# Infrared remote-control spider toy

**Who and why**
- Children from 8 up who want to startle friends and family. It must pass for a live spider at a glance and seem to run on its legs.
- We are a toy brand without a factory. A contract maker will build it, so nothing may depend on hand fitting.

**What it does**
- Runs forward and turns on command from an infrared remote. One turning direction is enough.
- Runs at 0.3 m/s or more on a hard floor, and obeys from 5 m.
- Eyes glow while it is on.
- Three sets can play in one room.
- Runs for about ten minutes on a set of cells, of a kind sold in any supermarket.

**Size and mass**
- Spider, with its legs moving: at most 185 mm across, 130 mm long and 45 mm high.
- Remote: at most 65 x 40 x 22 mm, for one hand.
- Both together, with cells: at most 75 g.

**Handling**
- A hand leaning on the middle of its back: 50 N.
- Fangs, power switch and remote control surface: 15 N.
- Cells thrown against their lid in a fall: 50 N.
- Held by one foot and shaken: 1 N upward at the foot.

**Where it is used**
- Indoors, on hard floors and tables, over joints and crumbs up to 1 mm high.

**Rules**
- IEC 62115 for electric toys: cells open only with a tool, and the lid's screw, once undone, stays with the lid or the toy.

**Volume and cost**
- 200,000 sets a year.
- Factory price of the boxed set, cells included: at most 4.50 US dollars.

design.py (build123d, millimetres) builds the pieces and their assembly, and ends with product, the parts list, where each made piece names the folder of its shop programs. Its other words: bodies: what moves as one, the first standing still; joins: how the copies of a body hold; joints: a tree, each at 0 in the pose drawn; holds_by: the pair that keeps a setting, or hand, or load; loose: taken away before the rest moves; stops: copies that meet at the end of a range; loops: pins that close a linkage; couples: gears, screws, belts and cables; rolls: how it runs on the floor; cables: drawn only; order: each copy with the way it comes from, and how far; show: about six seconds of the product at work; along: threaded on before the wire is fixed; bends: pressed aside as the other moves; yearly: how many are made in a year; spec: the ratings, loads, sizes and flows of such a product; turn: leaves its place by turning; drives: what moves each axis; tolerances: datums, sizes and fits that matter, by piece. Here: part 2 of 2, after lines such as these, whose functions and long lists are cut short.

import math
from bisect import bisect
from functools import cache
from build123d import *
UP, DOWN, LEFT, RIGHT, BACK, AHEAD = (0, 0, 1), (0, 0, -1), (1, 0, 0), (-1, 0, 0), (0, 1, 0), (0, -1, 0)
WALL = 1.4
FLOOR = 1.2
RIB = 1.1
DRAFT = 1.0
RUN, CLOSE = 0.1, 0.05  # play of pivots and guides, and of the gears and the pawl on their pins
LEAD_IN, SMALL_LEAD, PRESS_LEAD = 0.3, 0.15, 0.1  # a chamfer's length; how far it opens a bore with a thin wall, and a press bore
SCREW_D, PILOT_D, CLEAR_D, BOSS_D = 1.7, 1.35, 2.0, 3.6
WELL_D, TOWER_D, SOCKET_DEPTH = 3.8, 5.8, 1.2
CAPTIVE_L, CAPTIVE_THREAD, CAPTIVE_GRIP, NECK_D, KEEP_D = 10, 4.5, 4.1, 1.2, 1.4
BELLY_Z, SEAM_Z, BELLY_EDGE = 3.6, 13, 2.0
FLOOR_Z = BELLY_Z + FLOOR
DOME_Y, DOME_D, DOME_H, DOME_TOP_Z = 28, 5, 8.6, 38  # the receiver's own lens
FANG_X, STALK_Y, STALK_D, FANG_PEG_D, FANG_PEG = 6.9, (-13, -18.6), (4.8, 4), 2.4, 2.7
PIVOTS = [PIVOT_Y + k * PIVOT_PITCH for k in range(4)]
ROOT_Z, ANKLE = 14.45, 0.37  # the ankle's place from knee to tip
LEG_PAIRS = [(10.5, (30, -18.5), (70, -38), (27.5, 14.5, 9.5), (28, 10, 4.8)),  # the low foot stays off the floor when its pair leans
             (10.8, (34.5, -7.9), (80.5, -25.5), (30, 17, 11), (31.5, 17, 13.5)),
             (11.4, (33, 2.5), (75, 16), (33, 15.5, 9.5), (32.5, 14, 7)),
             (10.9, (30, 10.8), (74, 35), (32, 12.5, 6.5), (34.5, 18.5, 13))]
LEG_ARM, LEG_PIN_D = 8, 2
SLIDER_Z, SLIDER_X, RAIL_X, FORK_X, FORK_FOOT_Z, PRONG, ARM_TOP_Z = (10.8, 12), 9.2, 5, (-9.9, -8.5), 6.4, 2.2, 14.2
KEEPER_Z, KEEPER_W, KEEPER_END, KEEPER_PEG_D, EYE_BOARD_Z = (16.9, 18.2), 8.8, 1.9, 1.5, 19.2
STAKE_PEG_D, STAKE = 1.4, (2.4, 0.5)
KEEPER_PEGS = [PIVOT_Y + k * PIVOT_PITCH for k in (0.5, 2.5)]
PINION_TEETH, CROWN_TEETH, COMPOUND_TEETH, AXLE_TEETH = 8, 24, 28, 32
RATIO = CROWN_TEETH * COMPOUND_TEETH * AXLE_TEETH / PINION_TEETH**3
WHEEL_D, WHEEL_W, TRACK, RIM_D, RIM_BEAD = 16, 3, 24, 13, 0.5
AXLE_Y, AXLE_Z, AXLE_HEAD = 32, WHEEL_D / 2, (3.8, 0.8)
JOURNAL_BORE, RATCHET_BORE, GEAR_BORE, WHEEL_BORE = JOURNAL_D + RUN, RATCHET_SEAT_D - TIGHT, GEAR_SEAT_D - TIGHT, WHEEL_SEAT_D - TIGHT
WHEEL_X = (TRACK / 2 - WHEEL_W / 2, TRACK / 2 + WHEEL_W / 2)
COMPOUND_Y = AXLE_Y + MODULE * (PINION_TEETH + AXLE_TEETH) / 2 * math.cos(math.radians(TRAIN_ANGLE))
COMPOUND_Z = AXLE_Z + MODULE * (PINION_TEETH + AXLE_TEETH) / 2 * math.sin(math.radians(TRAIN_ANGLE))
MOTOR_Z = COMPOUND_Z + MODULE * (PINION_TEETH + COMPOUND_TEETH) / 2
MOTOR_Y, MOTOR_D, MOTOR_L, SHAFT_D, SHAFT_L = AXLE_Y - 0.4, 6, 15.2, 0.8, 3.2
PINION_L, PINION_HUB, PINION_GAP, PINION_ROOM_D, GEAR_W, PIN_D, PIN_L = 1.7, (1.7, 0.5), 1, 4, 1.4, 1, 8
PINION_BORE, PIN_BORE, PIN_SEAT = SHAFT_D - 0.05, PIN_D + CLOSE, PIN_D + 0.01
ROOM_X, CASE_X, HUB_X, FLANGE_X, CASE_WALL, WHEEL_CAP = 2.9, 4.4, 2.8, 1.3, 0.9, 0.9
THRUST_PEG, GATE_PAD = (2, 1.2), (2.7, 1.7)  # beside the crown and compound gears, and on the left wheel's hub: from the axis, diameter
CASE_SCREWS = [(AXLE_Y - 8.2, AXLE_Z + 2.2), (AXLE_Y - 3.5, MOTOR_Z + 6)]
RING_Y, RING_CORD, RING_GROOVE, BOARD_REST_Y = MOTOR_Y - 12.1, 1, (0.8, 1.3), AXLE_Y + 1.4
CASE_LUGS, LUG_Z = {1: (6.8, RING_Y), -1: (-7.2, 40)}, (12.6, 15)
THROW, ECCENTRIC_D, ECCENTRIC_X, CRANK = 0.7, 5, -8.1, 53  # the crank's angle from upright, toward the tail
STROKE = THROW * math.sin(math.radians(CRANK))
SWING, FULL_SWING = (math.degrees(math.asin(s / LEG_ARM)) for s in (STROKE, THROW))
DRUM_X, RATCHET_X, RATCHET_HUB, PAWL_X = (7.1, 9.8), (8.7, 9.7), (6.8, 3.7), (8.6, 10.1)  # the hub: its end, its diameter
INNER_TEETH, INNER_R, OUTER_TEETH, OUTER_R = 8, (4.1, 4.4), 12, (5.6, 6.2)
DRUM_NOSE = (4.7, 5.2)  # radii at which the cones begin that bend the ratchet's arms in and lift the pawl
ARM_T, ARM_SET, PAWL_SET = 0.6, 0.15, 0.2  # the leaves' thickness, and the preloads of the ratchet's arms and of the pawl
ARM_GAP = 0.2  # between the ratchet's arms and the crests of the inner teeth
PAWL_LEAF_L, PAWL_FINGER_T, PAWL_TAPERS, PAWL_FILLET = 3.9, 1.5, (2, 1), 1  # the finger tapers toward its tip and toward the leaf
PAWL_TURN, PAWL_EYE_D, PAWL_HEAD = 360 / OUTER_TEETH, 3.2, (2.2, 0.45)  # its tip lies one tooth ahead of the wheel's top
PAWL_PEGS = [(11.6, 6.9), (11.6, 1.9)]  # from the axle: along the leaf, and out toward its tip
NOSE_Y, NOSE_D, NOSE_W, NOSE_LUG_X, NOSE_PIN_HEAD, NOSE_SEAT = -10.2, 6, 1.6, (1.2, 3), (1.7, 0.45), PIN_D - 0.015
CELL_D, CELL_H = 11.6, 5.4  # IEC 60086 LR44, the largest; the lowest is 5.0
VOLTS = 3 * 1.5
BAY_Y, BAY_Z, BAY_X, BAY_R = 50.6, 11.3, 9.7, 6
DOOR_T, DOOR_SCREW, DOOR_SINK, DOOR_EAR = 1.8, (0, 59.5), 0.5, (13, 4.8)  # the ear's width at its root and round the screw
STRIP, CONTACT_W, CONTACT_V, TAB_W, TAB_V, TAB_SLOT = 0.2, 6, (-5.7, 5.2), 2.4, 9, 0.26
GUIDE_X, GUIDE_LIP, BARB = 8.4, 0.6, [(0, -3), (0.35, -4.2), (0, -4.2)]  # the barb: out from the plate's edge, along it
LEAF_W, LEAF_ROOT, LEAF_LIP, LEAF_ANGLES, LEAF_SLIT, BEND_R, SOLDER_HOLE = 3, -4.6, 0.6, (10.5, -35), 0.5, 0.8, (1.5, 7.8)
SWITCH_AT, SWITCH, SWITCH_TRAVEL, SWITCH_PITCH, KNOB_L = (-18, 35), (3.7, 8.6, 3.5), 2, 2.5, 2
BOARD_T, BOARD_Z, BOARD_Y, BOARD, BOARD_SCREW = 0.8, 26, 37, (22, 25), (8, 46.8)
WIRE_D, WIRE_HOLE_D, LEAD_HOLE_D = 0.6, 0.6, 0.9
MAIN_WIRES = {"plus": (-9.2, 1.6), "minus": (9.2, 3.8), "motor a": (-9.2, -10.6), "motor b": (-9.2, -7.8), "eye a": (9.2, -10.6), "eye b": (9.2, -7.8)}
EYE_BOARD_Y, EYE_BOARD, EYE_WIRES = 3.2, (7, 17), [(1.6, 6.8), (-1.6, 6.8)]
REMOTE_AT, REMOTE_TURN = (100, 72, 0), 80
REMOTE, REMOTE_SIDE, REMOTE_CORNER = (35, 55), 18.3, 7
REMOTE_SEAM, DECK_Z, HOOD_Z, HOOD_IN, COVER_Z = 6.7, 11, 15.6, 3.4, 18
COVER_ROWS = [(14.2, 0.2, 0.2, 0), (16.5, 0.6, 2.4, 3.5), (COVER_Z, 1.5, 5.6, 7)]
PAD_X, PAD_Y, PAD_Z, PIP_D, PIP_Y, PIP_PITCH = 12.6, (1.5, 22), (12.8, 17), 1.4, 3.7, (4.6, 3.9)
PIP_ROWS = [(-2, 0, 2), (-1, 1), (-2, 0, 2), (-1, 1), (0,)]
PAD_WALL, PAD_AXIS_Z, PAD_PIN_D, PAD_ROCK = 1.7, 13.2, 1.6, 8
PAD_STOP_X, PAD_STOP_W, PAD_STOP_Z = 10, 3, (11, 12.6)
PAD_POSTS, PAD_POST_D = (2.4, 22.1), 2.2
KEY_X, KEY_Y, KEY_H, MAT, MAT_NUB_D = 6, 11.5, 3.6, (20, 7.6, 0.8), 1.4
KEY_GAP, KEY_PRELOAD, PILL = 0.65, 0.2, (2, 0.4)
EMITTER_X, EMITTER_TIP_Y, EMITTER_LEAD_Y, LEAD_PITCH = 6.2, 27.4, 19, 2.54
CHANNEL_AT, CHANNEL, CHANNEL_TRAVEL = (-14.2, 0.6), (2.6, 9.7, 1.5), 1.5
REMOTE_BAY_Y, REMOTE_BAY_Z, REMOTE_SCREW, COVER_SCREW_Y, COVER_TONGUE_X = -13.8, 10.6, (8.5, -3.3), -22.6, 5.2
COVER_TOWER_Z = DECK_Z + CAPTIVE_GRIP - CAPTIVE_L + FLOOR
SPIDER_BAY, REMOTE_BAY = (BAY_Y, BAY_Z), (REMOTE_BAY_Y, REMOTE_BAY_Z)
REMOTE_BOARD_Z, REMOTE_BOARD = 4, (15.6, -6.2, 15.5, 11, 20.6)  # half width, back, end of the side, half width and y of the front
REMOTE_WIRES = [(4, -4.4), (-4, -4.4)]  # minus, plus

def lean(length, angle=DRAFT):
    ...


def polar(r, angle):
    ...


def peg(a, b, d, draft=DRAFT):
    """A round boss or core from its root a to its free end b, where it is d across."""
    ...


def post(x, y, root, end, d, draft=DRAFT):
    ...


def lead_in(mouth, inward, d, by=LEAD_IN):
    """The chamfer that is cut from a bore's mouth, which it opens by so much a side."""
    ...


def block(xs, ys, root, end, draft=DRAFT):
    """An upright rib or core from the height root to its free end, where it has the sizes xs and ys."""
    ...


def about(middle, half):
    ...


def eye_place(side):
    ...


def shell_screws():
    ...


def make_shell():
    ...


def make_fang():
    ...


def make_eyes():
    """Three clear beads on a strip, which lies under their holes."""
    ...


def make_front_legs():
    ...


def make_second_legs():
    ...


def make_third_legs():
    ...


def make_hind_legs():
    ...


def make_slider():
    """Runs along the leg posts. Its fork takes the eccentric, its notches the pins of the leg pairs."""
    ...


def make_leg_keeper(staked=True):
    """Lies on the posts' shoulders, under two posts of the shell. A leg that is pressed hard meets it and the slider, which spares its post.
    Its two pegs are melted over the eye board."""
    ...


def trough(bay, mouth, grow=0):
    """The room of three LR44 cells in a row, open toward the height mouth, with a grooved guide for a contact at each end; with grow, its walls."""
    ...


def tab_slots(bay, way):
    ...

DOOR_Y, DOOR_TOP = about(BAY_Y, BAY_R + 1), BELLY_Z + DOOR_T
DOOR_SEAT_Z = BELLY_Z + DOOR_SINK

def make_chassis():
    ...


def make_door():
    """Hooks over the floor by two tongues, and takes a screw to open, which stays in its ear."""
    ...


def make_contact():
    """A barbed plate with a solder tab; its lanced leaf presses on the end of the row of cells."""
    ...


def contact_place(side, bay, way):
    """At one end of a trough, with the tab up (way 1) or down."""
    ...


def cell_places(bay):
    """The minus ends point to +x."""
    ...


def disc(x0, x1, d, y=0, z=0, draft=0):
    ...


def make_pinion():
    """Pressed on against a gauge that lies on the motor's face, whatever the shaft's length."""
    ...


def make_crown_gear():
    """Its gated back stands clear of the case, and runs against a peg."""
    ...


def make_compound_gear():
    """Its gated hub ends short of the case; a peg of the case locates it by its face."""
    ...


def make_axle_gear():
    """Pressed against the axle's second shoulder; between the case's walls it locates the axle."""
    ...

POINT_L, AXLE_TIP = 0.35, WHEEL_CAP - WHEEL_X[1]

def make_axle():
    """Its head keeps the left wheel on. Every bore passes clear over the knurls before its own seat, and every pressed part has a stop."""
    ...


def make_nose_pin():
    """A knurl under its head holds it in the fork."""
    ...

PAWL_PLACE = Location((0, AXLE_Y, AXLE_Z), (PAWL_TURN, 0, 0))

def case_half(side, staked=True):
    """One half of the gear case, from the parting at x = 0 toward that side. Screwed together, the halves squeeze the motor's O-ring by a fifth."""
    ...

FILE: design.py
@cache
def make_left_case(staked=True):
    return case_half(1, staked)


@cache
def make_right_case():
    return case_half(-1)


def rim(side):
    """The tyre's seat, with a bead round its middle that keeps the tyre from being pushed off sideways."""
    return [disc(side * WHEEL_X[0], side * WHEEL_X[1], RIM_D), Solid.make_torus(RIM_D / 2, RIM_BEAD, Plane.YZ.offset(side * TRACK / 2))]


@cache
def make_right_wheel():
    """Pressed on until its closed hub meets the axle's tip; its eccentric works the legs."""
    x0, x1 = -WHEEL_X[0], -WHEEL_X[1]
    with BuildPart() as wheel:
        add(rim(-1))
        add(disc(x1, x0 - RIB, RIM_D - 2.2, draft=DRAFT), mode=Mode.SUBTRACT)
        add([disc(x0 - RIB, x1, 3.2, draft=DRAFT), disc(x0, ECCENTRIC_X, ECCENTRIC_D, *polar(THROW, 90 - CRANK))])
        add([disc(AXLE_TIP, ECCENTRIC_X, WHEEL_BORE), lead_in((ECCENTRIC_X, 0, 0), RIGHT, WHEEL_BORE, PRESS_LEAD)], mode=Mode.SUBTRACT)
    return wheel.part


def saw_outline(count, start, end):
    """Ratchet teeth: anticlockwise, each runs from the radius start to the radius end, and steps back; one step is at the top."""
    with BuildSketch() as outline:
        with BuildLine():
            for k in range(count):
                a, b = 90 + 360 * k / count, 90 + 360 * (k + 1) / count
                ThreePointArc(polar(start, a), polar((start + end) / 2, (a + b) / 2), polar(end, b))
                Line(polar(end, b), polar(start, b))
        make_face()
    return outline.sketch


@cache
def make_left_wheel():
    """Free on the axle. The ratchet drives its inner teeth forward; the pawl on its outer teeth keeps it from rolling back."""
    nose, length = Plane.YZ.offset(DRUM_X[0]), WHEEL_X[0] - DRUM_X[0]
    with BuildPart() as wheel:
        with BuildSketch(nose):
            add(saw_outline(OUTER_TEETH, *OUTER_R[::-1]))
        extrude(amount=length)
        add(Solid.make_cone(DRUM_NOSE[1], DRUM_NOSE[1] + lean(length, 38), length, nose), mode=Mode.INTERSECT)
        add(rim(1))
        with BuildSketch(nose):
            add(saw_outline(INNER_TEETH, *INNER_R))
        extrude(amount=DRUM_X[1] - DRUM_X[0], mode=Mode.SUBTRACT)
        add(Solid.make_cone(DRUM_NOSE[0], DRUM_NOSE[0] - lean(1.5, 30), 1.5, nose), mode=Mode.SUBTRACT)
        add(disc(WHEEL_X[1], DRUM_X[1] + RIB, RIM_D - 2.2, draft=DRAFT), mode=Mode.SUBTRACT)
        add([disc(DRUM_X[1] + RIB, WHEEL_X[1], JOURNAL_BORE + 1.9, draft=DRAFT), disc(DRUM_X[1] + RIB, WHEEL_X[1], GATE_PAD[1], GATE_PAD[0], 0, DRAFT)])
        add([disc(DRUM_X[0], WHEEL_X[1], JOURNAL_BORE), lead_in((WHEEL_X[1], 0, 0), RIGHT, JOURNAL_BORE, SMALL_LEAD)], mode=Mode.SUBTRACT)
    return wheel.part


@cache
def make_ratchet():
    """Two spring arms, pressed against the axle's first shoulder. Their tips lie in the left wheel's inner teeth.

    Each grows from a thick root and runs close under the teeth, whose crests back it when it drives hard.
    """
    tip, back = INNER_R[1] + ARM_SET, INNER_R[0] - ARM_GAP
    rim = [(1.6, -135), (3.1, -88), (3.8, -58), (back, -30), (back, 0), (3.95, 35), (4.2, 66), (tip, 89)]  # the arm's outer edge: radius, angle
    hollow = [(1.7, -10), (2, -35), (2.5, -41), (3, -34), *((r - ARM_T, angle + 2) for r, angle in rim[4:-1]), (tip - ARM_T - 0.1, 89)]
    with BuildSketch() as arm:
        with BuildLine():
            outer, inner = Spline([polar(*p) for p in rim]), Spline([polar(*p) for p in hollow])
            Line(outer @ 0, inner @ 0)
            Line(outer @ 1, inner @ 1)
        make_face()
    with BuildPart() as ratchet:
        with BuildSketch(Plane.YZ.offset(RATCHET_X[0])):
            with PolarLocations(0, 2):
                add(arm.sketch)
        extrude(amount=RATCHET_X[1] - RATCHET_X[0], dir=(1, 0, 0))
        add(disc(RATCHET_HUB[0], RATCHET_X[1], RATCHET_HUB[1]))
        add([disc(RATCHET_HUB[0], RATCHET_X[1], RATCHET_BORE), lead_in((RATCHET_X[1], 0, 0), RIGHT, RATCHET_BORE, PRESS_LEAD)], mode=Mode.SUBTRACT)
    return ratchet.part


@cache
def make_pawl():
    """A stiff finger on a short leaf, whose foot is staked on two pegs of the gear case; its tip lies behind one of the left wheel's outer teeth."""
    tip, root = Vector(0.05, OUTER_R[0] - PAWL_SET), Vector(PAWL_PEGS[0])
    along, leaf, finger = (root - tip).normalized(), Vector(0, ARM_T + 0.01), Vector(0, PAWL_FINGER_T)
    heel = root - along * (PAWL_EYE_D / 2 + PAWL_LEAF_L)
    with BuildPart() as pawl:
        with BuildSketch(Plane.YZ) as outline:
            SlotArc(Edge.make_line(*PAWL_PEGS), PAWL_EYE_D)
            Polygon(tip, root, root + leaf, heel + leaf, heel - along * PAWL_TAPERS[1] + finger, tip + along * PAWL_TAPERS[0] + finger, tip + leaf, align=None)
            fillet(outline.vertices().sort_by_distance(root - Vector(PAWL_EYE_D / 2, 0))[:2], PAWL_FILLET)
            fillet(outline.vertices().sort_by_distance(heel + leaf)[0], PAWL_FILLET)
            with Locations(PAWL_PEGS):
                Circle((STAKE_PEG_D + CLOSE) / 2, mode=Mode.SUBTRACT)
        extrude(amount=PAWL_X[1] - PAWL_X[0], dir=(1, 0, 0))
        add([lead_in((0, *at), LEFT, STAKE_PEG_D + CLOSE, SMALL_LEAD) for at in PAWL_PEGS], mode=Mode.SUBTRACT)
    return pawl.part


@cache
def make_tyre():
    bore = 0.97 * RIM_D
    with BuildPart() as tyre:
        Cylinder(WHEEL_D / 2, WHEEL_W)
        fillet(tyre.edges().filter_by(GeomType.CIRCLE), 0.6)
        Hole(bore / 2)
        Torus(bore / 2, RIM_BEAD, mode=Mode.SUBTRACT)
    return tyre.part


@cache
def make_nose_wheel():
    """Hard and round-edged, so that it skids in a turn."""
    with BuildPart() as wheel:
        Cylinder(NOSE_D / 2, NOSE_W)
        fillet(wheel.edges().filter_by(GeomType.CIRCLE), 0.6)
        Hole((PIN_D + RUN) / 2)
    return wheel.part


# ---------------------------------------------------------------- boards

def board(corners, holes):
    with BuildPart() as bare:
        with BuildSketch():
            Polygon(*corners, align=None)
            for x, y, d in holes:
                with Locations((x, y)):
                    Circle(d / 2, mode=Mode.SUBTRACT)
        extrude(amount=BOARD_T, dir=(0, 0, 1))
    return bare.part


def clipped(width, length, by=1):
    x, y = width / 2, length / 2
    return [(x, by - y), (x, y - by), (x - by, y), (by - x, y), (-x, y - by), (-x, by - y), (by - x, -y), (x - by, -y)]


MAIN_CORNERS, EYE_CORNERS = clipped(*BOARD), clipped(*EYE_BOARD)
MAIN_HOLES = [(side * BOARD_SCREW[0], BOARD_SCREW[1] - BOARD_Y, CLEAR_D) for side in (1, -1)]
EYE_HOLES = [(0, y - EYE_BOARD_Y, STAKE_PEG_D + 0.1) for y in KEEPER_PEGS]
REMOTE_HALF = [REMOTE_BOARD[:2], (REMOTE_BOARD[0], REMOTE_BOARD[2]), REMOTE_BOARD[3:]]
REMOTE_CORNERS = [*REMOTE_HALF, *((-x, y) for x, y in REMOTE_HALF[::-1])]
MAT_NUBS = [(0, KEY_Y + way * 2.2) for way in (1, -1)]
REMOTE_HOLES = [*((side * REMOTE_SCREW[0], REMOTE_SCREW[1], CLEAR_D) for side in (1, -1)), (0, PAD_POSTS[0], PAD_POST_D + 0.5), *((x, y, MAT_NUB_D - 0.1) for x, y in MAT_NUBS)]
EMITTER_LEADS = [(side * EMITTER_X + way * LEAD_PITCH / 2, EMITTER_LEAD_Y, LEAD_HOLE_D) for side in (1, -1) for way in (1, -1)]
RECEIVER_LEADS = [(k * LEAD_PITCH, DOME_Y - BOARD_Y, LEAD_HOLE_D) for k in (1, 0, -1)]


@cache
def make_main_board():
    return board(MAIN_CORNERS, MAIN_HOLES + RECEIVER_LEADS + [(x, y, WIRE_HOLE_D) for x, y in MAIN_WIRES.values()])


@cache
def make_eye_board():
    return board(EYE_CORNERS, EYE_HOLES + [(x, y, WIRE_HOLE_D) for x, y in EYE_WIRES])


@cache
def make_remote_board():
    return board(REMOTE_CORNERS, REMOTE_HOLES + EMITTER_LEADS + [(x, y, WIRE_HOLE_D) for x, y in REMOTE_WIRES])


# ---------------------------------------------------------------- the remote

def remote_outline(z, inset, shorter=0, rounder=0):
    half, sag = REMOTE[0] / 2, REMOTE[1] / 2 - REMOTE_SIDE
    r = (half**2 + sag**2) / (2 * sag)
    x, end = half - inset, REMOTE[1] / 2 - inset - shorter
    y = end - (r - inset) + math.sqrt((r - inset) ** 2 - x**2)
    with BuildSketch(Plane.XY.offset(z)) as outline:
        with BuildLine():
            for way in (1, -1):
                Line((way * x, -way * y), (way * x, way * y))
                ThreePointArc((way * x, way * y), (0, way * end), (-way * x, way * y))
        make_face()
        fillet(outline.vertices(), REMOTE_CORNER + rounder - inset)
    return outline.sketch.face().outer_wire()


def remote_body(*rows):
    return Solid.make_loft([remote_outline(z, inset) for z, inset in rows], ruled=True)


def emitter_ports():
    return [Solid.make_cylinder(1.65, 6, Plane((side * EMITTER_X, EMITTER_TIP_Y - 4.2, REMOTE_SEAM), x_dir=(1, 0, 0), z_dir=(0, 1, 0))) for side in (1, -1)]


def channel_notch():
    return block(about(-REMOTE[0] / 2, WALL + 1), about(CHANNEL_AT[1], CHANNEL_TRAVEL + 1.15), REMOTE_SEAM + 1, REMOTE_BOARD_Z + BOARD_T - 0.1)


def remote_screws():
    """x, y, the height at which the base carries what is screwed to it, and the screw's hole. The cover's screw stays in the base."""
    return [(side * REMOTE_SCREW[0], REMOTE_SCREW[1], REMOTE_BOARD_Z, CLEAR_D) for side in (1, -1)] + [(0, COVER_SCREW_Y, COVER_TOWER_Z, KEEP_D)]


def pad_outline(grow):
    with BuildSketch() as outline:
        with BuildLine():
            x = PAD_X + grow
            CenterArc((0, PAD_Y[1] - PAD_X), x, 0, 180)
            Polyline((-x, PAD_Y[1] - PAD_X), (-x, PAD_Y[0] - grow), (x, PAD_Y[0] - grow), (x, PAD_Y[1] - PAD_X))
        make_face()
    return outline.sketch


@cache
def make_remote_base():
    with BuildPart() as base:
        add(remote_body((0, lean(REMOTE_SEAM)), (REMOTE_SEAM, 0)))
        fillet(base.edges().group_by(Axis.Z)[0], 1.5)
        add(remote_body((FLOOR, WALL + lean(REMOTE_SEAM)), (REMOTE_SEAM, WALL)), mode=Mode.SUBTRACT)
        # Towers, the pad's fulcrums, the board's rests and two guides for the top
        add([post(x, y, FLOOR, top, TOWER_D - 0.3) for x, y, top, _ in remote_screws()])
        add([post(0, y, FLOOR, PAD_AXIS_Z - PAD_PIN_D / 2 - 0.05, PAD_POST_D, 0.6) for y in PAD_POSTS])
        add([post(side * KEY_X, KEY_Y, FLOOR, REMOTE_BOARD_Z, 1.8) for side in (1, -1)])
        inner = REMOTE[0] / 2 - WALL
        for side in (1, -1):
            add(block((side * (inner - 1.2), side * (inner + 0.4)), about(REMOTE_BAY_Y, 2), FLOOR, REMOTE_SEAM))
            add(block((side * (inner - 1.15), side * (inner - 0.15)), about(REMOTE_BAY_Y, 1.9), REMOTE_SEAM, REMOTE_SEAM + 1.3))
        add([channel_notch(), *emitter_ports()], mode=Mode.SUBTRACT)
        for x, y, top, hole in remote_screws():
            add([post(x, y, -1, top - FLOOR, WELL_D - 0.3, 0.6), post(x, y, 0, top + 1, hole, 0)], mode=Mode.SUBTRACT)
    return base.part


def bulkhead_notches():
    """For the pad's rear pin and its two stops, and for the cover's tongues: x, half width, top."""
    stop = PAD_AXIS_Z + polar(PAD_STOP_Z[1] - PAD_AXIS_Z, PAD_ROCK)[0] + polar(PAD_STOP_X + PAD_STOP_W / 2, PAD_ROCK)[1]
    return [(0, PAD_PIN_D / 2 + 0.1, PAD_AXIS_Z + PAD_PIN_D / 2 + 0.1), *((side * x, half, top) for side in (1, -1) for x, half, top in ((PAD_STOP_X, PAD_STOP_W / 2 + 0.55, stop), (COVER_TONGUE_X, 1.7, DECK_Z + 1.1)))]


@cache
def make_remote_top():
    under = DECK_Z - FLOOR
    with BuildPart() as top:
        add(remote_body((REMOTE_SEAM, 0), (DECK_Z, lean(DECK_Z - REMOTE_SEAM))))
        add(remote_body((DECK_Z, lean(DECK_Z - REMOTE_SEAM)), (HOOD_Z, HOOD_IN)) & block((-20, 20), (0.05, 30), DECK_Z, HOOD_Z, 0.6))
        add(remote_body((REMOTE_SEAM, WALL), (under, WALL + 0.06)), mode=Mode.SUBTRACT)
        add(remote_body((under, WALL + 0.06), (DECK_Z - 0.3, WALL + 0.1), (HOOD_Z - FLOOR, HOOD_IN + 0.7)) & block((-20, 20), (PAD_Y[0] - 0.3, 30), under, HOOD_Z, 0.6), mode=Mode.SUBTRACT)
        add(block(about(0, 2.2), (PAD_Y[1] + 0.3, PAD_Y[1] + 2.5), HOOD_Z - FLOOR + 0.2, PAD_Z[0] - 0.3))
        with BuildSketch(Plane.XY.offset(HOOD_Z - FLOOR - 0.1)):
            add(pad_outline(0.3))
        extrude(amount=2, mode=Mode.SUBTRACT)
        # Cell trough, screw bosses and notches
        add(trough(REMOTE_BAY, DECK_Z, RIB) & block((-20, 20), (-30, 0), 0, under + 0.3, 0))
        add([block((side * (GUIDE_X + 0.15), side * (BAY_X + RIB + 0.1)), about(REMOTE_BAY_Y, CONTACT_W / 2 + 1.4), DECK_Z - 0.5, REMOTE_BAY_Z + 5) for side in (1, -1)])
        add([post(x, y, under, z + BOARD_T, BOSS_D) for x, y, z, _ in remote_screws()[:2]])
        add(post(0, COVER_SCREW_Y, under, COVER_TOWER_Z, BOSS_D + 0.4))
        add([trough(REMOTE_BAY, COVER_Z), *tab_slots(REMOTE_BAY, -1), *emitter_ports(), post(0, COVER_SCREW_Y, COVER_TOWER_Z - 1, DECK_Z + 1, CLEAR_D, 0.6)], mode=Mode.SUBTRACT)
        add([post(x, y, z, under + 0.2, PILOT_D - 0.1, 0.6) for x, y, z, _ in remote_screws()[:2]], mode=Mode.SUBTRACT)
        add([block(about(x, half), (0, PAD_Y[0]), under - 1, high, 0) for x, half, high in bulkhead_notches()], mode=Mode.SUBTRACT)
        add(block(about(0, bulkhead_notches()[0][1]), (PAD_Y[1], PAD_Y[1] + 1.7), under, bulkhead_notches()[0][2], 0), mode=Mode.SUBTRACT)
    return top.part


@cache
def cover_body(inset=0):
    rows = [remote_outline(z - inset * share, side + inset * (1 - share / 4), end - side, corner) for (z, side, end, corner), share in zip(COVER_ROWS, (0.4, 0.7, 1))]
    with BuildPart() as body:
        add([Solid.make_loft([remote_outline(DECK_Z, inset * 0.9 + 0.1), rows[0]], ruled=True), Solid.make_loft(rows)])
        add(block((-20, 20), (-30, -0.25 - inset), DECK_Z, COVER_Z), mode=Mode.INTERSECT)
    return body.part


@cache
def make_cell_cover():
    """Slides off to the rear once its screw is out."""
    with BuildPart() as cover:
        add(cover_body())
        add(cover_body(FLOOR), mode=Mode.SUBTRACT)
        add(post(0, COVER_SCREW_Y, COVER_Z, DECK_Z, BOSS_D) & cover_body(FLOOR / 2))
        add(post(0, COVER_SCREW_Y, DECK_Z - 1, DECK_Z + CAPTIVE_GRIP + 0.6, PILOT_D - 0.1, 0.6), mode=Mode.SUBTRACT)
        add([block(about(side * COVER_TONGUE_X, 1.5), (-0.6, PAD_Y[0] - 0.3), DECK_Z, DECK_Z + 1, 0) for side in (1, -1)])
    return cover.part


@cache
def make_thumb_pad():
    """Rocks to the left for forward, and to the right for a turn."""
    z0, z1 = PAD_Z
    with BuildPart() as pad:
        with BuildSketch(Plane.XY.offset(z0)):
            add(pad_outline(0))
        extrude(amount=z1 - z0, taper=DRAFT)
        fillet(pad.edges().group_by(Axis.Z)[-1], 0.9)
        with BuildSketch(Plane.XY.offset(z0)):
            add(pad_outline(-RIB))
        extrude(amount=z1 - z0 - PAD_WALL, taper=DRAFT, mode=Mode.SUBTRACT)
        with Locations([(k * PIP_PITCH[0], PIP_Y + row * PIP_PITCH[1], z1 - 0.25) for row, ks in enumerate(PIP_ROWS) for k in ks]):
            Sphere(PIP_D / 2, rotation=(0, 90, 0))
        # Pins, stops and plungers
        add([peg((0, y0, PAD_AXIS_Z), (0, y1, PAD_AXIS_Z), PAD_PIN_D, 0) for y0, y1 in ((0.2, PAD_Y[0] + 0.9), (PAD_Y[1] - 0.9, PAD_Y[1] + 1.5))])
        for xs in (about(side * PAD_STOP_X, PAD_STOP_W / 2) for side in (1, -1)):
            add([block(xs, (0.2, PAD_Y[0] + 2), *PAD_STOP_Z, 0), block(xs, (PAD_Y[0], PAD_Y[0] + 2), PAD_STOP_Z[1], z0, 0),
                 block(xs, (PAD_Y[0] + 0.5, PAD_Y[0] + 2), z1 - PAD_WALL + 0.1, z0, 0.6)])
        add([post(side * KEY_X, KEY_Y, z1 - PAD_WALL, REMOTE_BOARD_Z + BOARD_T + KEY_H - KEY_PRELOAD, 2) for side in (1, -1)])
    return pad.part


@cache
def make_key_mat():
    """Two sprung keys; the carbon pill under each bridges two lands on the board."""
    with BuildPart() as mat:
        with BuildSketch():
            RectangleRounded(*MAT[:2], 1)
            with Locations([(side * KEY_X, 0) for side in (1, -1)]):
                Circle(2.9, mode=Mode.SUBTRACT)
        extrude(amount=MAT[2])
        for side in (1, -1):
            with BuildSketch(Plane.XZ.shift_origin((side * KEY_X, 0, 0))):
                Polygon((0, KEY_GAP + PILL[1]), (PILL[0] / 2, KEY_GAP + PILL[1]), (1.1, 1.9), (1.6, 1.9), (2.55, 0.7), (2.6, 0), (3.25, 0), (3.25, MAT[2]), (1.7, 2.7), (1.6, KEY_H), (0, KEY_H), align=None)
            revolve(axis=Axis((side * KEY_X, 0, 0), (0, 0, 1)))
        add([post(x, y - KEY_Y, 0, -1.2, MAT_NUB_D, 0) for x, y in MAT_NUBS])
    return mat.part


# ---------------------------------------------------------------- bought parts

@cache
def make_screw(length, thread=None):
    """With thread, a captive screw: only so much at the tip is threaded, and the rest is a neck."""
    shank = [(SCREW_D / 2, thread - length), (NECK_D / 2, thread - length), (NECK_D / 2, 0)] if thread else [(SCREW_D / 2, 0)]
    with BuildPart() as screw:
        with BuildSketch(Plane.XZ):
            Polygon((0, -length), (0.15, -length), (SCREW_D / 2, 1.36 - length), *shank, (1.6, 0), (1.6, 0.82), (1.1, 1.41), (0, 1.41), align=None)
        revolve(axis=Axis.Z)
        with BuildSketch(Plane.XY.offset(1.41)):
            Rectangle(1.8, 0.4)
            Rectangle(0.4, 1.8)
        extrude(amount=-0.75, mode=Mode.SUBTRACT)
    return screw.part


@cache
def make_gear_pin():
    with BuildPart() as pin:
        Cylinder(PIN_D / 2, PIN_L, align=(Align.CENTER, Align.CENTER, Align.MIN))
        chamfer(pin.edges().filter_by(GeomType.CIRCLE), 0.1)
    return pin.part


@cache
def make_cell():
    """IEC LR44: the can, plus, stands on z = 0."""
    with BuildPart() as cell:
        Cylinder(CELL_D / 2, CELL_H - 0.4, align=(Align.CENTER, Align.CENTER, Align.MIN))
        fillet(cell.edges().filter_by(GeomType.CIRCLE), 0.4)
        Cylinder(4.5, CELL_H, align=(Align.CENTER, Align.CENTER, Align.MIN))
    return cell.part


@cache
def make_motor():
    """The shaft leaves along +z from the front face at z = 0; two terminals stand on the back."""
    with BuildPart() as motor:
        Cylinder(MOTOR_D / 2, MOTOR_L, align=(Align.CENTER, Align.CENTER, Align.MAX))
        with Locations([(side * 1.2, 0, -MOTOR_L) for side in (1, -1)]):
            Box(0.6, 0.6, 0.8, align=(Align.CENTER, Align.CENTER, Align.MAX))
        add(post(0, 0, 0, 2 - MOTOR_L, SHAFT_D + 0.04, 0), mode=Mode.SUBTRACT)
    return motor.part


@cache
def make_motor_shaft():
    with BuildPart() as shaft:
        add(post(0, 0, 2.05 - MOTOR_L, SHAFT_L, SHAFT_D, 0))
    return shaft.part


@cache
def make_switch():
    """Its face lies on z = 0; the terminals stand on its back."""
    with BuildPart() as switch:
        Box(*SWITCH, align=(Align.CENTER, Align.CENTER, Align.MIN))
        with Locations([(0, k * SWITCH_PITCH, SWITCH[2]) for k in (-1, 0, 1)]):
            Box(0.8, 0.4, 2, align=(Align.CENTER, Align.CENTER, Align.MIN))
        Box(1.6, 1.5 + SWITCH_TRAVEL, 2, align=(Align.CENTER, Align.CENTER, Align.MIN), mode=Mode.SUBTRACT)
    return switch.part


@cache
def make_switch_knob():
    with BuildPart() as knob:
        add(block(about(0, 0.75), about(0, 0.75), 1.95, -KNOB_L, 0))
    return knob.part


@cache
def make_channel_switch():
    with BuildPart() as switch:
        Box(*CHANNEL, align=(Align.CENTER, Align.CENTER, Align.MIN))
        add(block((-CHANNEL[0], 0.5), about(0, CHANNEL_TRAVEL + 0.65), 0.25, 1.25, 0), mode=Mode.SUBTRACT)
    return switch.part


@cache
def make_channel_knob():
    with BuildPart() as knob:
        add(block((-4.1, 0.45), about(0, 0.65), 0.3, 1.2, 0))
    return knob.part

@cache
def make_emitter():
    """A 3 mm lamp with its tip at the origin, looking along +y; its leads are bent down through the board."""
    bend = EMITTER_LEAD_Y - EMITTER_TIP_Y
    with BuildPart() as emitter:
        with BuildSketch():
            with BuildLine():
                Polyline((1.5, -1.5), (1.5, -4.3), (1.88, -4.3), (1.88, -5.3), (0, -5.3), (0, 0))
                RadiusArc((0, 0), (1.5, -1.5), 1.5)
            make_face()
        revolve(axis=Axis.Y)
        for way in (1, -1):
            xs = about(way * LEAD_PITCH / 2, 0.25)
            add([block(xs, (bend, -5), -0.25, 0.25, 0), block(xs, about(bend, 0.25), 0.25, REMOTE_BOARD_Z - REMOTE_SEAM - 0.8, 0)])
    return emitter.part


@cache
def make_receiver():
    """A 5 mm round-headed package with its tip at the origin; three leads run down through the main board."""
    r = DOME_D / 2
    with BuildPart() as receiver:
        with BuildSketch(Plane.XZ):
            with BuildLine():
                Polyline((r, -r), (r, 1 - DOME_H), (r + 0.4, 1 - DOME_H), (r + 0.4, -DOME_H), (0, -DOME_H), (0, 0))
                RadiusArc((0, 0), (r, -r), r)
            make_face()
        revolve(axis=Axis.Z)
        add([block(about(x, 0.25), about(0, 0.25), -DOME_H, BOARD_Z - 0.8 - DOME_TOP_Z, 0) for x, _, _ in RECEIVER_LEADS])
    return receiver.part


@cache
def make_motor_ring():
    with BuildPart() as o_ring:
        Torus((MOTOR_D + RING_CORD) / 2, RING_CORD / 2)
    return o_ring.part


@cache
def make_key_pill():
    with BuildPart() as pill:
        Cylinder(PILL[0] / 2, PILL[1], align=(Align.CENTER, Align.CENTER, Align.MIN))
    return pill.part


# ---------------------------------------------------------------- assembly

REMOTE_PLACE = Location(REMOTE_AT, (0, 0, REMOTE_TURN))
REMOTE_PARTS_Z = REMOTE_BOARD_Z + BOARD_T

if __name__ == "__main__":
    on_axle, along_x, upward = Pos(0, AXLE_Y, AXLE_Z), Rot(0, 90, 0), Rot(180, 0, 0)
    on_motor = Location((0, MOTOR_Y, MOTOR_Z), (-90, 0, 0))
    assembly = Compound(children=[
        Location() * make_chassis(),  # Chassis-1
        Location() * make_shell(),  # Shell-1
        *[Pos(side * FANG_X, STALK_Y[1], SEAM_Z) * make_fang() for side in (1, -1)],  # Fang
        *[eye_place(side) * make_eyes() for side in (1, -1)],  # Eye strip
        Location((0, PIVOTS[0], 0), (0, 0, SWING)) * make_front_legs(),  # Front legs-1
        Location((0, PIVOTS[1], 0), (0, 0, -SWING)) * make_second_legs(),  # Second legs-1
        Location((0, PIVOTS[2], 0), (0, 0, SWING)) * make_third_legs(),  # Third legs-1
        Location((0, PIVOTS[3], 0), (0, 0, -SWING)) * make_hind_legs(),  # Hind legs-1
        Pos(0, STROKE, 0) * make_slider(),  # Slider-1
        Location() * make_leg_keeper(),  # Leg keeper-1
        Location() * make_left_case(),  # Left case-1
        Location() * make_right_case(),  # Right case-1
        on_motor * make_motor(),  # Motor-1
        on_motor * Pos(0, 0, RING_Y - MOTOR_Y) * make_motor_ring(),  # Motor ring-1
        on_motor * make_motor_shaft(),  # Motor shaft-1
        on_motor * Pos(0, 0, PINION_GAP) * make_pinion(),  # Pinion-1
        Pos(0, COMPOUND_Y, MOTOR_Z) * make_crown_gear(),  # Crown gear-1
        Pos(0, COMPOUND_Y, COMPOUND_Z) * make_compound_gear(),  # Compound gear-1
        *[Pos(-PIN_L / 2, COMPOUND_Y, z) * along_x * make_gear_pin() for z in (MOTOR_Z, COMPOUND_Z)],  # Gear pin
        on_axle * along_x * make_axle(),  # Axle-1
        on_axle * make_axle_gear(),  # Axle gear-1
        on_axle * make_right_wheel(),  # Right wheel-1
        on_axle * make_left_wheel(),  # Left wheel-1
        on_axle * make_ratchet(),  # Ratchet-1
        PAWL_PLACE * Pos(PAWL_X[0], 0, 0) * make_pawl(),  # Pawl-1
        *[Pos(side * TRACK / 2, AXLE_Y, AXLE_Z) * along_x * make_tyre() for side in (-1, 1)],  # Tyre
        Pos(0, NOSE_Y, NOSE_D / 2) * along_x * make_nose_wheel(),  # Nose wheel-1
        Pos(0, NOSE_Y, NOSE_D / 2) * along_x * make_nose_pin(),  # Nose pin-1
        Pos(0, BOARD_Y, BOARD_Z) * make_main_board(),  # Main board-1
        Pos(0, DOME_Y, DOME_TOP_Z) * make_receiver(),  # Receiver-1
        Pos(0, EYE_BOARD_Y, EYE_BOARD_Z) * make_eye_board(),  # Eye board-1
        Pos(*SWITCH_AT, FLOOR_Z) * make_switch(),  # Power switch-1
        Pos(SWITCH_AT[0], SWITCH_AT[1] + SWITCH_TRAVEL / 2, FLOOR_Z) * make_switch_knob(),  # Power knob-1
        *[contact_place(side, SPIDER_BAY, 1) * make_contact() for side in (-1, 1)],  # Contact
        *[place * make_cell() for place in cell_places(SPIDER_BAY)],  # Cell
        Location() * make_door(),  # Battery door-1
        *[Pos(x, y, seat) * upward * make_screw(5) for x, y, seat, _ in shell_screws()],  # Screw
        *[Location((-FLANGE_X, y, z), (0, -90, 0)) * make_screw(5) for y, z in CASE_SCREWS],  # Screw
        *[Pos(x, y, LUG_Z[1]) * make_screw(6) for x, y in CASE_LUGS.values()],  # Long screw
        *[Pos(side * BOARD_SCREW[0], BOARD_SCREW[1], BOARD_Z + BOARD_T) * make_screw(5) for side in (1, -1)],  # Screw
        Pos(*DOOR_SCREW, DOOR_SEAT_Z) * upward * make_screw(CAPTIVE_L, CAPTIVE_THREAD),  # Captive screw-1
        REMOTE_PLACE * make_remote_base(),  # Remote base-1
        REMOTE_PLACE * make_remote_top(),  # Remote top-1
        REMOTE_PLACE * make_cell_cover(),  # Cell cover-1
        REMOTE_PLACE * make_thumb_pad(),  # Thumb pad-1
        REMOTE_PLACE * Pos(0, 0, REMOTE_BOARD_Z) * make_remote_board(),  # Remote board-1
        REMOTE_PLACE * Pos(0, KEY_Y, REMOTE_PARTS_Z) * make_key_mat(),  # Key mat-1
        *[REMOTE_PLACE * Pos(side * KEY_X, KEY_Y, REMOTE_PARTS_Z + KEY_GAP) * make_key_pill() for side in (1, -1)],  # Key pill
        *[REMOTE_PLACE * Pos(side * EMITTER_X, EMITTER_TIP_Y, REMOTE_SEAM) * make_emitter() for side in (1, -1)],  # Emitter
        REMOTE_PLACE * Pos(*CHANNEL_AT, REMOTE_PARTS_Z) * make_channel_switch(),  # Channel switch-1
        REMOTE_PLACE * Pos(*CHANNEL_AT, REMOTE_PARTS_Z) * make_channel_knob(),  # Channel knob-1
        *[REMOTE_PLACE * contact_place(side, REMOTE_BAY, -1) * make_contact() for side in (-1, 1)],  # Contact
        *[REMOTE_PLACE * place * make_cell() for place in cell_places(REMOTE_BAY)],  # Cell
        *[REMOTE_PLACE * Pos(x, y, top - FLOOR) * upward * make_screw(6) for x, y, top, _ in remote_screws()[:2]],  # Long screw
        REMOTE_PLACE * Pos(0, COVER_SCREW_Y, COVER_TOWER_Z - FLOOR) * upward * make_screw(CAPTIVE_L, CAPTIVE_THREAD),  # Captive screw-2
    ])


def made(name, material, finish, **more):
    return {name: {"folder": name.lower().replace(" ", "_"), "material": material, "finish": finish, **more}}


def copies(name, *numbers):
    return [f"{name}-{n}" for n in numbers]


def put(what, way, travel=20):
    return {"put": what if isinstance(what, list) else [what], "from": list(way), "travel": travel}


def on_remote(x, y, z):
    return list((REMOTE_PLACE * Pos(x, y, z)).position)


def wire(colour, *points, body="frame"):
    """A lead through points, each with its direction."""
    return {"d": WIRE_D, "finish": f"{colour} plastic", "through": [[body, list(at), list(way)] for at, way in points]}


def left_foot(pair):
    _, _, tip, (*_, z), _ = LEG_PAIRS[pair]
    return list((Location((0, PIVOTS[pair], 0), (0, 0, SWING * (-1) ** pair)) * Pos(*tip, z)).position)


def at_board(name):
    x, y = MAIN_WIRES[name]
    return (x, BOARD_Y + y, BOARD_Z), UP


REMOTE_AHEAD = (*polar(1, REMOTE_TURN + 90), 0)
REMOTE_RIGHT = (*polar(1, REMOTE_TURN), 0)
BLACK, GLOSS, NATURAL = "#262628 plastic", "#0e0e10 plastic", "#eeeadf plastic"
POM = "acetal (POM)"
MOTOR_NAME = f"coreless DC motor {MOTOR_D} x {MOTOR_L} mm, {VOLTS} V, 7.4 ohm, 6230 rpm/V"
SWITCH_NAME, CHANNEL_NAME = "slide switch SS12D00G2 SPDT 0.3 A", "side slide switch SP3T 0.3 A"
LEG_NAMES = ["Front legs", "Second legs", "Third legs", "Hind legs"]
TAB_X, TAB_Z, TERMINAL_Z, MOTOR_END = BAY_X - STRIP / 2, BAY_Z + TAB_V, FLOOR_Z + SWITCH[2] + 2, MOTOR_Y - MOTOR_L - 0.8

product = {
    "name": "Infrared remote-control toy",
    "yearly": 200000,
    "pieces": {
        **made("Chassis", "ABS", BLACK), **made("Shell", "ABS", BLACK), **made("Battery door", "ABS", BLACK),
        **made("Fang", "ABS", "#c0181c plastic"), **made("Eye strip", "PC", "clear"),
        **{name: piece for leg in LEG_NAMES for name, piece in made(leg, "PP", BLACK).items()},
        **made("Slider", POM, BLACK), **made("Leg keeper", "ABS", BLACK, set=True), **made("Left case", "ABS", BLACK, set=True), **made("Right case", "ABS", BLACK),
        **made("Pinion", "PA6", NATURAL), **made("Crown gear", "PA6", NATURAL), **made("Compound gear", "PA6", NATURAL), **made("Axle gear", POM, NATURAL),
        **made("Axle", "bolt steel 23MnB4", "nickel"), **made("Right wheel", POM, NATURAL), **made("Left wheel", POM, NATURAL),
        **made("Ratchet", "PA6", NATURAL, flexible=True), **made("Pawl", "PA6", NATURAL, flexible=True),
        **made("Tyre", "rubber NR", "black rubber"), **made("Nose wheel", POM, BLACK), **made("Nose pin", "cold-heading steel C10C", "nickel"),
        **made("Contact", "spring steel", "nickel", flexible=True),
        **made("Main board", "FR4", "green"), **made("Eye board", "FR4", "green"), **made("Remote board", "FR4", "green"),
        **made("Remote base", "ABS", GLOSS), **made("Remote top", "ABS", GLOSS), **made("Cell cover", "ABS", GLOSS), **made("Thumb pad", "ABS", GLOSS),
        **made("Key mat", "silicone", "grey rubber"),
        "Motor": {"bought": MOTOR_NAME, "finish": "nickel", "material": "steel", "grams": 1.9},
        "Motor shaft": {"bought": MOTOR_NAME, "finish": "steel", "material": "steel", "grams": 0.06},
        "Power switch": {"bought": SWITCH_NAME, "finish": "nickel", "material": "steel", "grams": 0.3},
        "Power knob": {"bought": SWITCH_NAME, "finish": "black plastic", "material": "PA6", "grams": 0.02},
        "Channel switch": {"bought": CHANNEL_NAME, "finish": "nickel", "material": "steel", "grams": 0.15},
        "Channel knob": {"bought": CHANNEL_NAME, "finish": "black plastic", "material": "PA6", "grams": 0.01},
        "Receiver": {"bought": "infrared receiver 38 kHz, 5 mm round head, 2.7 to 5.5 V", "finish": "#12060a plastic", "material": "epoxy", "grams": 0.3},
        "Key pill": {"bought": f"conductive carbon pill {PILL[0]} x {PILL[1]}", "finish": "black rubber", "material": "silicone", "grams": 0.002},
        "Motor ring": {"bought": f"ORING {MOTOR_D}x{RING_CORD}"},
        "Emitter": {"bought": "infrared LED 3 mm, 0.1 W", "finish": "#20202c plastic", "material": "epoxy", "grams": 0.12},
        "Cell": {"bought": "alkaline button cell LR44 1.5 V 120 mAh", "finish": "nickel", "material": "steel", "grams": 1.95},
        "Gear pin": {"bought": f"ISO2338 {PIN_D}x{PIN_L}"},
        "Screw": {"bought": f"TAPPING {SCREW_D}x5"}, "Long screw": {"bought": f"TAPPING {SCREW_D}x6"},
        "Captive screw": {"bought": f"captive pan-head screw for plastics {SCREW_D} x {CAPTIVE_L}, neck {NECK_D}", "finish": "zinc steel", "material": "steel", "grams": 0.18,
                          "threads": [{"male": True, "d": SCREW_D, "pitch": -0.765, "from": [0, 0, CAPTIVE_THREAD - CAPTIVE_L], "to": [0, 0, -CAPTIVE_L]}]},
    },
    "bodies": {
        "frame": ["Chassis-1"],
        "axle": ["Axle-1", "Axle gear-1", "Right wheel-1", "Tyre-1", "Ratchet-1"],
        "left wheel": ["Left wheel-1", "Tyre-2"], "nose wheel": ["Nose wheel-1"],
        "compound gear": ["Compound gear-1"], "crown gear": ["Crown gear-1"], "rotor": ["Motor shaft-1", "Pinion-1"],
        "slider": ["Slider-1"], **{leg.lower(): [f"{leg}-1"] for leg in LEG_NAMES},
        "remote": [*(f"{name}-1" for name in ("Remote base", "Remote top", "Cell cover", "Remote board", "Key mat", "Channel switch")),
                   *copies("Emitter", 1, 2), *copies("Contact", 3, 4), *copies("Cell", 4, 5, 6), *copies("Key pill", 1, 2), *copies("Long screw", 3, 4), "Captive screw-2"],
        "power knob": ["Power knob-1"], "thumb pad": ["Thumb pad-1"], "channel knob": ["Channel knob-1"],
    },
    # The motor is held between the case halves by its squeezed O-ring; the power switch and the leg keeper are shut in by the shell.
    "joins": [
        *([copy, "Shell-1", "glue"] for copy in [*copies("Fang", 1, 2), *copies("Eye strip", 1, 2)]),
        *([copy, "Chassis-1", "press"] for copy in ["Nose pin-1", *copies("Contact", 1, 2)]),
        *([copy, "Axle-1", "press"] for copy in ["Axle gear-1", "Right wheel-1", "Ratchet-1"]),
        ["Pinion-1", "Motor shaft-1", "press"], ["Tyre-1", "Right wheel-1", "press"], ["Tyre-2", "Left wheel-1", "press"],
        ["Motor ring-1", "Motor-1", "press"], ["Left case-1", "Pawl-1", "stake"], ["Leg keeper-1", "Eye board-1", "stake"], ["Key mat-1", "Remote board-1", "press"],
        *([copy, "Remote top-1", "press"] for copy in copies("Contact", 3, 4)),
        *(["Key mat-1", copy, "overmould"] for copy in copies("Key pill", 1, 2)), ["Receiver-1", "Main board-1", "solder"],
        *([copy, "Remote board-1", "solder"] for copy in ["Channel switch-1", *copies("Emitter", 1, 2)]),
    ],
    "joints": [
        *({"name": name, "type": "hinge", "on": "frame", "moves": name, "at": at, "axis": axis} for name, at, axis in [
            ("axle", [0, AXLE_Y, AXLE_Z], LEFT), ("left wheel", [TRACK / 2, AXLE_Y, AXLE_Z], LEFT), ("nose wheel", [0, NOSE_Y, NOSE_D / 2], LEFT),
            ("compound gear", [0, COMPOUND_Y, COMPOUND_Z], LEFT), ("crown gear", [0, COMPOUND_Y, MOTOR_Z], LEFT), ("rotor", [0, MOTOR_Y, MOTOR_Z], BACK)]),
        {"name": "slider", "type": "slide", "on": "frame", "moves": "slider", "at": [0, PIVOTS[1], sum(SLIDER_Z) / 2], "axis": BACK, "range": [-THROW - STROKE, THROW - STROKE]},
        *({"name": leg.lower(), "type": "hinge", "on": "frame", "moves": leg.lower(), "at": [0, PIVOTS[k], ROOT_Z], "axis": UP,
           "range": [-FULL_SWING - SWING * (-1) ** k, FULL_SWING - SWING * (-1) ** k]} for k, leg in enumerate(LEG_NAMES)),
        {"name": "power", "type": "slide", "on": "frame", "moves": "power knob", "at": [*SWITCH_AT, FLOOR_Z], "axis": AHEAD, "range": [0, SWITCH_TRAVEL]},
        {"name": "remote", "type": "slide", "on": "frame", "moves": "remote", "at": REMOTE_AT, "axis": UP, "range": [0, 50], "loose": True},
        {"name": "thumb pad", "type": "hinge", "on": "remote", "moves": "thumb pad", "at": on_remote(0, KEY_Y, PAD_AXIS_Z), "axis": REMOTE_AHEAD, "range": [-PAD_ROCK, PAD_ROCK],
         "holds_by": ["Key mat-1", "Thumb pad-1"]},
        {"name": "channel", "type": "slide", "on": "remote", "moves": "channel knob", "at": on_remote(*CHANNEL_AT, REMOTE_PARTS_Z + CHANNEL[2] / 2), "axis": REMOTE_AHEAD,
         "range": [-CHANNEL_TRAVEL, CHANNEL_TRAVEL]},
    ],
    "stops": [*({"joint": "power", "at": at, "between": ["Power knob-1", "Power switch-1"]} for at in (0, SWITCH_TRAVEL)),
              *({"joint": "channel", "at": way * CHANNEL_TRAVEL, "between": ["Channel knob-1", "Channel switch-1"]} for way in (1, -1)),
              *({"joint": "thumb pad", "at": way * PAD_ROCK, "between": ["Thumb pad-1", "Remote top-1"]} for way in (1, -1))],
    "couples": [
        {"follows": "compound gear", "drive": "axle", "ratio": -AXLE_TEETH / PINION_TEETH, "between": ["Compound gear-1", "Axle gear-1"]},
        {"follows": "crown gear", "drive": "compound gear", "ratio": -COMPOUND_TEETH / PINION_TEETH, "between": ["Crown gear-1", "Compound gear-1"]},
        {"follows": "rotor", "drive": "crown gear", "ratio": CROWN_TEETH / PINION_TEETH, "between": ["Pinion-1", "Crown gear-1"]},
    ],
    "loops": [
        {"between": ["slider", "axle"], "type": "slot", "at": [sum(FORK_X) / 2, AXLE_Y + STROKE, AXLE_Z + polar(THROW, CRANK)[0]], "axis": LEFT, "along": UP},
        *({"between": ["slider", leg.lower()], "type": "slot", "at": [(-1) ** k * polar(LEG_ARM, SWING)[0], PIVOTS[k] + STROKE, sum(SLIDER_Z) / 2], "axis": UP, "along": LEFT}
          for k, leg in enumerate(LEG_NAMES)),
    ],
    "bends": [["Ratchet-1", "Left wheel-1"], ["Pawl-1", "Left wheel-1"], ["Key mat-1", "Thumb pad-1"]],
    "rolls": {"along": AHEAD, "wheels": [["axle", "Tyre-1"], ["left wheel", "Tyre-2"], ["nose wheel", "Nose wheel-1"]], "driven_by": "axle"},
    "drives": [{"joint": "axle", "by": ["Motor-1", "Motor shaft-1"], "rated": 0.0017, "peak": 0.007, "speed": round(20000 * 6 / RATIO)}],
    # Spider: three LR44, 4.5 V at rest, 3.5 V at 80 mA running and 1.7 V at 240 mA stalled. Their 12 ohm limit a short circuit to 0.4 A, so there is no fuse.
    #   Plus contact - red lead - power switch (the only stop) - red lead - main board, with its polarity guard; minus contact - black lead - main board.
    #   Motor: the main board's bridge driver, by the blue and the white lead. Eye LEDs: the main board's rail, by the yellow and the green lead.
    #   Infrared receiver and controller: on the main board, on a second rail behind a diode and a storage capacitor.
    #   The controllers come with their firmware, which is not part of this design
    # Remote: one rail, 4.5 V from three LR44, about 50 mA in pulses, by a red and a black lead; keys, channel switch and emitters sit on its board.
    "cables": [
        wire("red", ((-TAB_X, BAY_Y, TAB_Z), UP), ((-TAB_X - 2.2, BAY_Y - 3, TAB_Z + 2), (-0.3, -1, 0)), ((-14.5, 42, 19.5), (-0.5, -1, -0.6)),
             ((SWITCH_AT[0], SWITCH_AT[1] + SWITCH_PITCH, TERMINAL_Z), DOWN)),
        wire("red", ((*SWITCH_AT, TERMINAL_Z), UP), ((-15, 37, 18.5), (1, 0.6, 1.4)), at_board("plus")),
        wire("black", ((TAB_X, BAY_Y, TAB_Z), UP), ((TAB_X + 2.2, BAY_Y - 3, TAB_Z + 2), (0.2, -1, 0)), ((11.6, 43, 22.8), (-0.5, -1, 0.2)), at_board("minus")),
        *(wire(colour, ((x, MOTOR_END, MOTOR_Z), AHEAD), ((x - 0.8, MOTOR_END - 2, MOTOR_Z + 2.6), (-0.3, 0, 1)), ((x - 3.5, 17.5, 22.4), (-0.5, 1, 0)), ((x - 6.5, 23, 21.5), (-0.4, 1, 0)), at_board(name))
          for colour, x, name in (("blue", -1.2, "motor a"), ("white", 1.2, "motor b"))),
        *(wire(colour, ((x, EYE_BOARD_Y + y, EYE_BOARD_Z + BOARD_T), UP), ((x + 2.5, 14, 23), (0.5, 1, 0)), ((x + 6.5, 22, 21.5), (0.3, 1, 0)), at_board(name))
          for colour, (x, y), name in zip(("yellow", "green"), EYE_WIRES, ("eye a", "eye b"))),
        *(wire(colour, (on_remote(side * (TAB_X - 0.4), REMOTE_BAY_Y, REMOTE_BAY_Z - SOLDER_HOLE[1]), [-side * v for v in REMOTE_RIGHT]),
               (on_remote(side * 4.2, -8.5, 2), REMOTE_AHEAD), (on_remote(x, y, REMOTE_BOARD_Z), UP), body="remote")
          for colour, side, (x, y) in zip(("black", "red"), (1, -1), REMOTE_WIRES)),
    ],
    # The leads are soldered before each board is screwed down, and the key mat is cured onto its pills, not pushed on
    "order": [
        {"put": ["Chassis-1"]},
        put("Nose wheel-1", DOWN), put("Nose pin-1", LEFT), put(["Power switch-1", "Power knob-1"], UP), put(copies("Contact", 1, 2), DOWN),
        {"group": "left wheel", "steps": [{"put": ["Left wheel-1"]}, put("Tyre-2", LEFT)]},
        {"group": "right wheel", "steps": [{"put": ["Right wheel-1"]}, put("Tyre-1", RIGHT)]},
        {"group": "axle", "steps": [{"put": ["Axle-1"]}, put("@left wheel", RIGHT, 35), put("Ratchet-1", RIGHT, 35)]},
        {"group": "motor", "steps": [{"put": ["Motor-1", "Motor shaft-1"]}, put("Pinion-1", BACK), put("Motor ring-1", AHEAD)]},
        {"group": "gearbox", "steps": [
            {"put": ["Left case-1"]}, put(copies("Gear pin", 1, 2), RIGHT), put("Pawl-1", LEFT), put("@axle", LEFT, 35),
            put("Crown gear-1", RIGHT), put("Compound gear-1", RIGHT), put("Axle gear-1", RIGHT), put("@motor", RIGHT),
            put("Right case-1", RIGHT), put(copies("Screw", 5, 6), RIGHT), put("@right wheel", RIGHT)]},
        put("@gearbox", UP, 30), put(copies("Long screw", 1, 2), UP), put("Slider-1", UP),
        *(put(f"{LEG_NAMES[k]}-1", UP, 40) for k in (0, 1, 3, 2)),
        put("Leg keeper-1", UP), put("Eye board-1", UP),
        {"group": "main board", "steps": [{"put": ["Main board-1"]}, put("Receiver-1", UP)]},
        put("@main board", UP), put(copies("Screw", 7, 8), UP),
        {"group": "shell", "steps": [{"put": ["Shell-1"]}, put(copies("Eye strip", 1, 2), DOWN), put(copies("Fang", 1, 2), AHEAD)]},
        put("@shell", UP, 40), put(copies("Screw", 1, 2, 3, 4), DOWN),
        *(put(cell, DOWN) for cell in copies("Cell", 1, 3, 2)),
        {"put": ["Battery door-1"], "turn": {"at": [0, DOOR_Y[0], BELLY_Z], "axis": RIGHT, "angle": 25}, "path": [[0, 0.9, -0.2], [0, 0, -15]]},
        put("Captive screw-1", DOWN),
        {"group": "keys", "steps": [{"put": ["Key mat-1"]}, put(copies("Key pill", 1, 2), DOWN)]},
        {"group": "remote board", "steps": [{"put": ["Remote board-1"]}, put(["Channel switch-1", "Channel knob-1"], UP), put(copies("Emitter", 1, 2), UP), put("@keys", UP)]},
        {"group": "remote", "steps": [
            {"put": ["Remote top-1"]}, put(copies("Contact", 3, 4), UP), put("Thumb pad-1", DOWN), put("@remote board", DOWN), put("Remote base-1", DOWN),
            put(copies("Long screw", 3, 4), DOWN), *(put(cell, UP) for cell in copies("Cell", 4, 6, 5)),
            {"put": ["Cell cover-1"], "path": [[-1.6 * v for v in REMOTE_AHEAD], [0, 0, 15]]}, put("Captive screw-2", DOWN)]},
        put("@remote", UP),
    ],
    "show": [{"move": {"remote": 30}, "seconds": 0.6}, {"light": True, "seconds": 0.3}, {"move": {"thumb pad": -PAD_ROCK}, "seconds": 0.3},
             {"move": {"axle": 1440}, "seconds": 4.5, "steady": True}, {"move": {"thumb pad": 0}, "seconds": 0.3}],
    # The pinion holds on the plain shaft by its bore alone
    "tolerances": {"Pinion": {"features": [{"at": [0, 0, PINION_L / 2], "d": PINION_BORE, "size": [-0.03, 0.03]}]}},
    "spec": {"grams": 63, "volts": VOLTS, "watts": 0.4, "run_hours": 0.17,
             "loads": [{"on": "Shell-1", "newtons": 50, "way": DOWN, "at": [0, AXLE_Y - 10, 32]}, {"on": "Fang-1", "newtons": 15, "way": BACK},
                       {"on": "Power switch-1", "newtons": 15, "way": UP}, {"joint": "thumb pad", "newtons": 15},
                       # The cells on their door in a fall, and the toy shaken by one foot
                       {"on": "Battery door-1", "newtons": 50, "way": DOWN, "at": [0, BAY_Y, DOOR_TOP]},
                       *({"on": f"{leg}-1", "newtons": 1, "way": UP, "at": left_foot(k)} for k, leg in enumerate(LEG_NAMES))]},
}
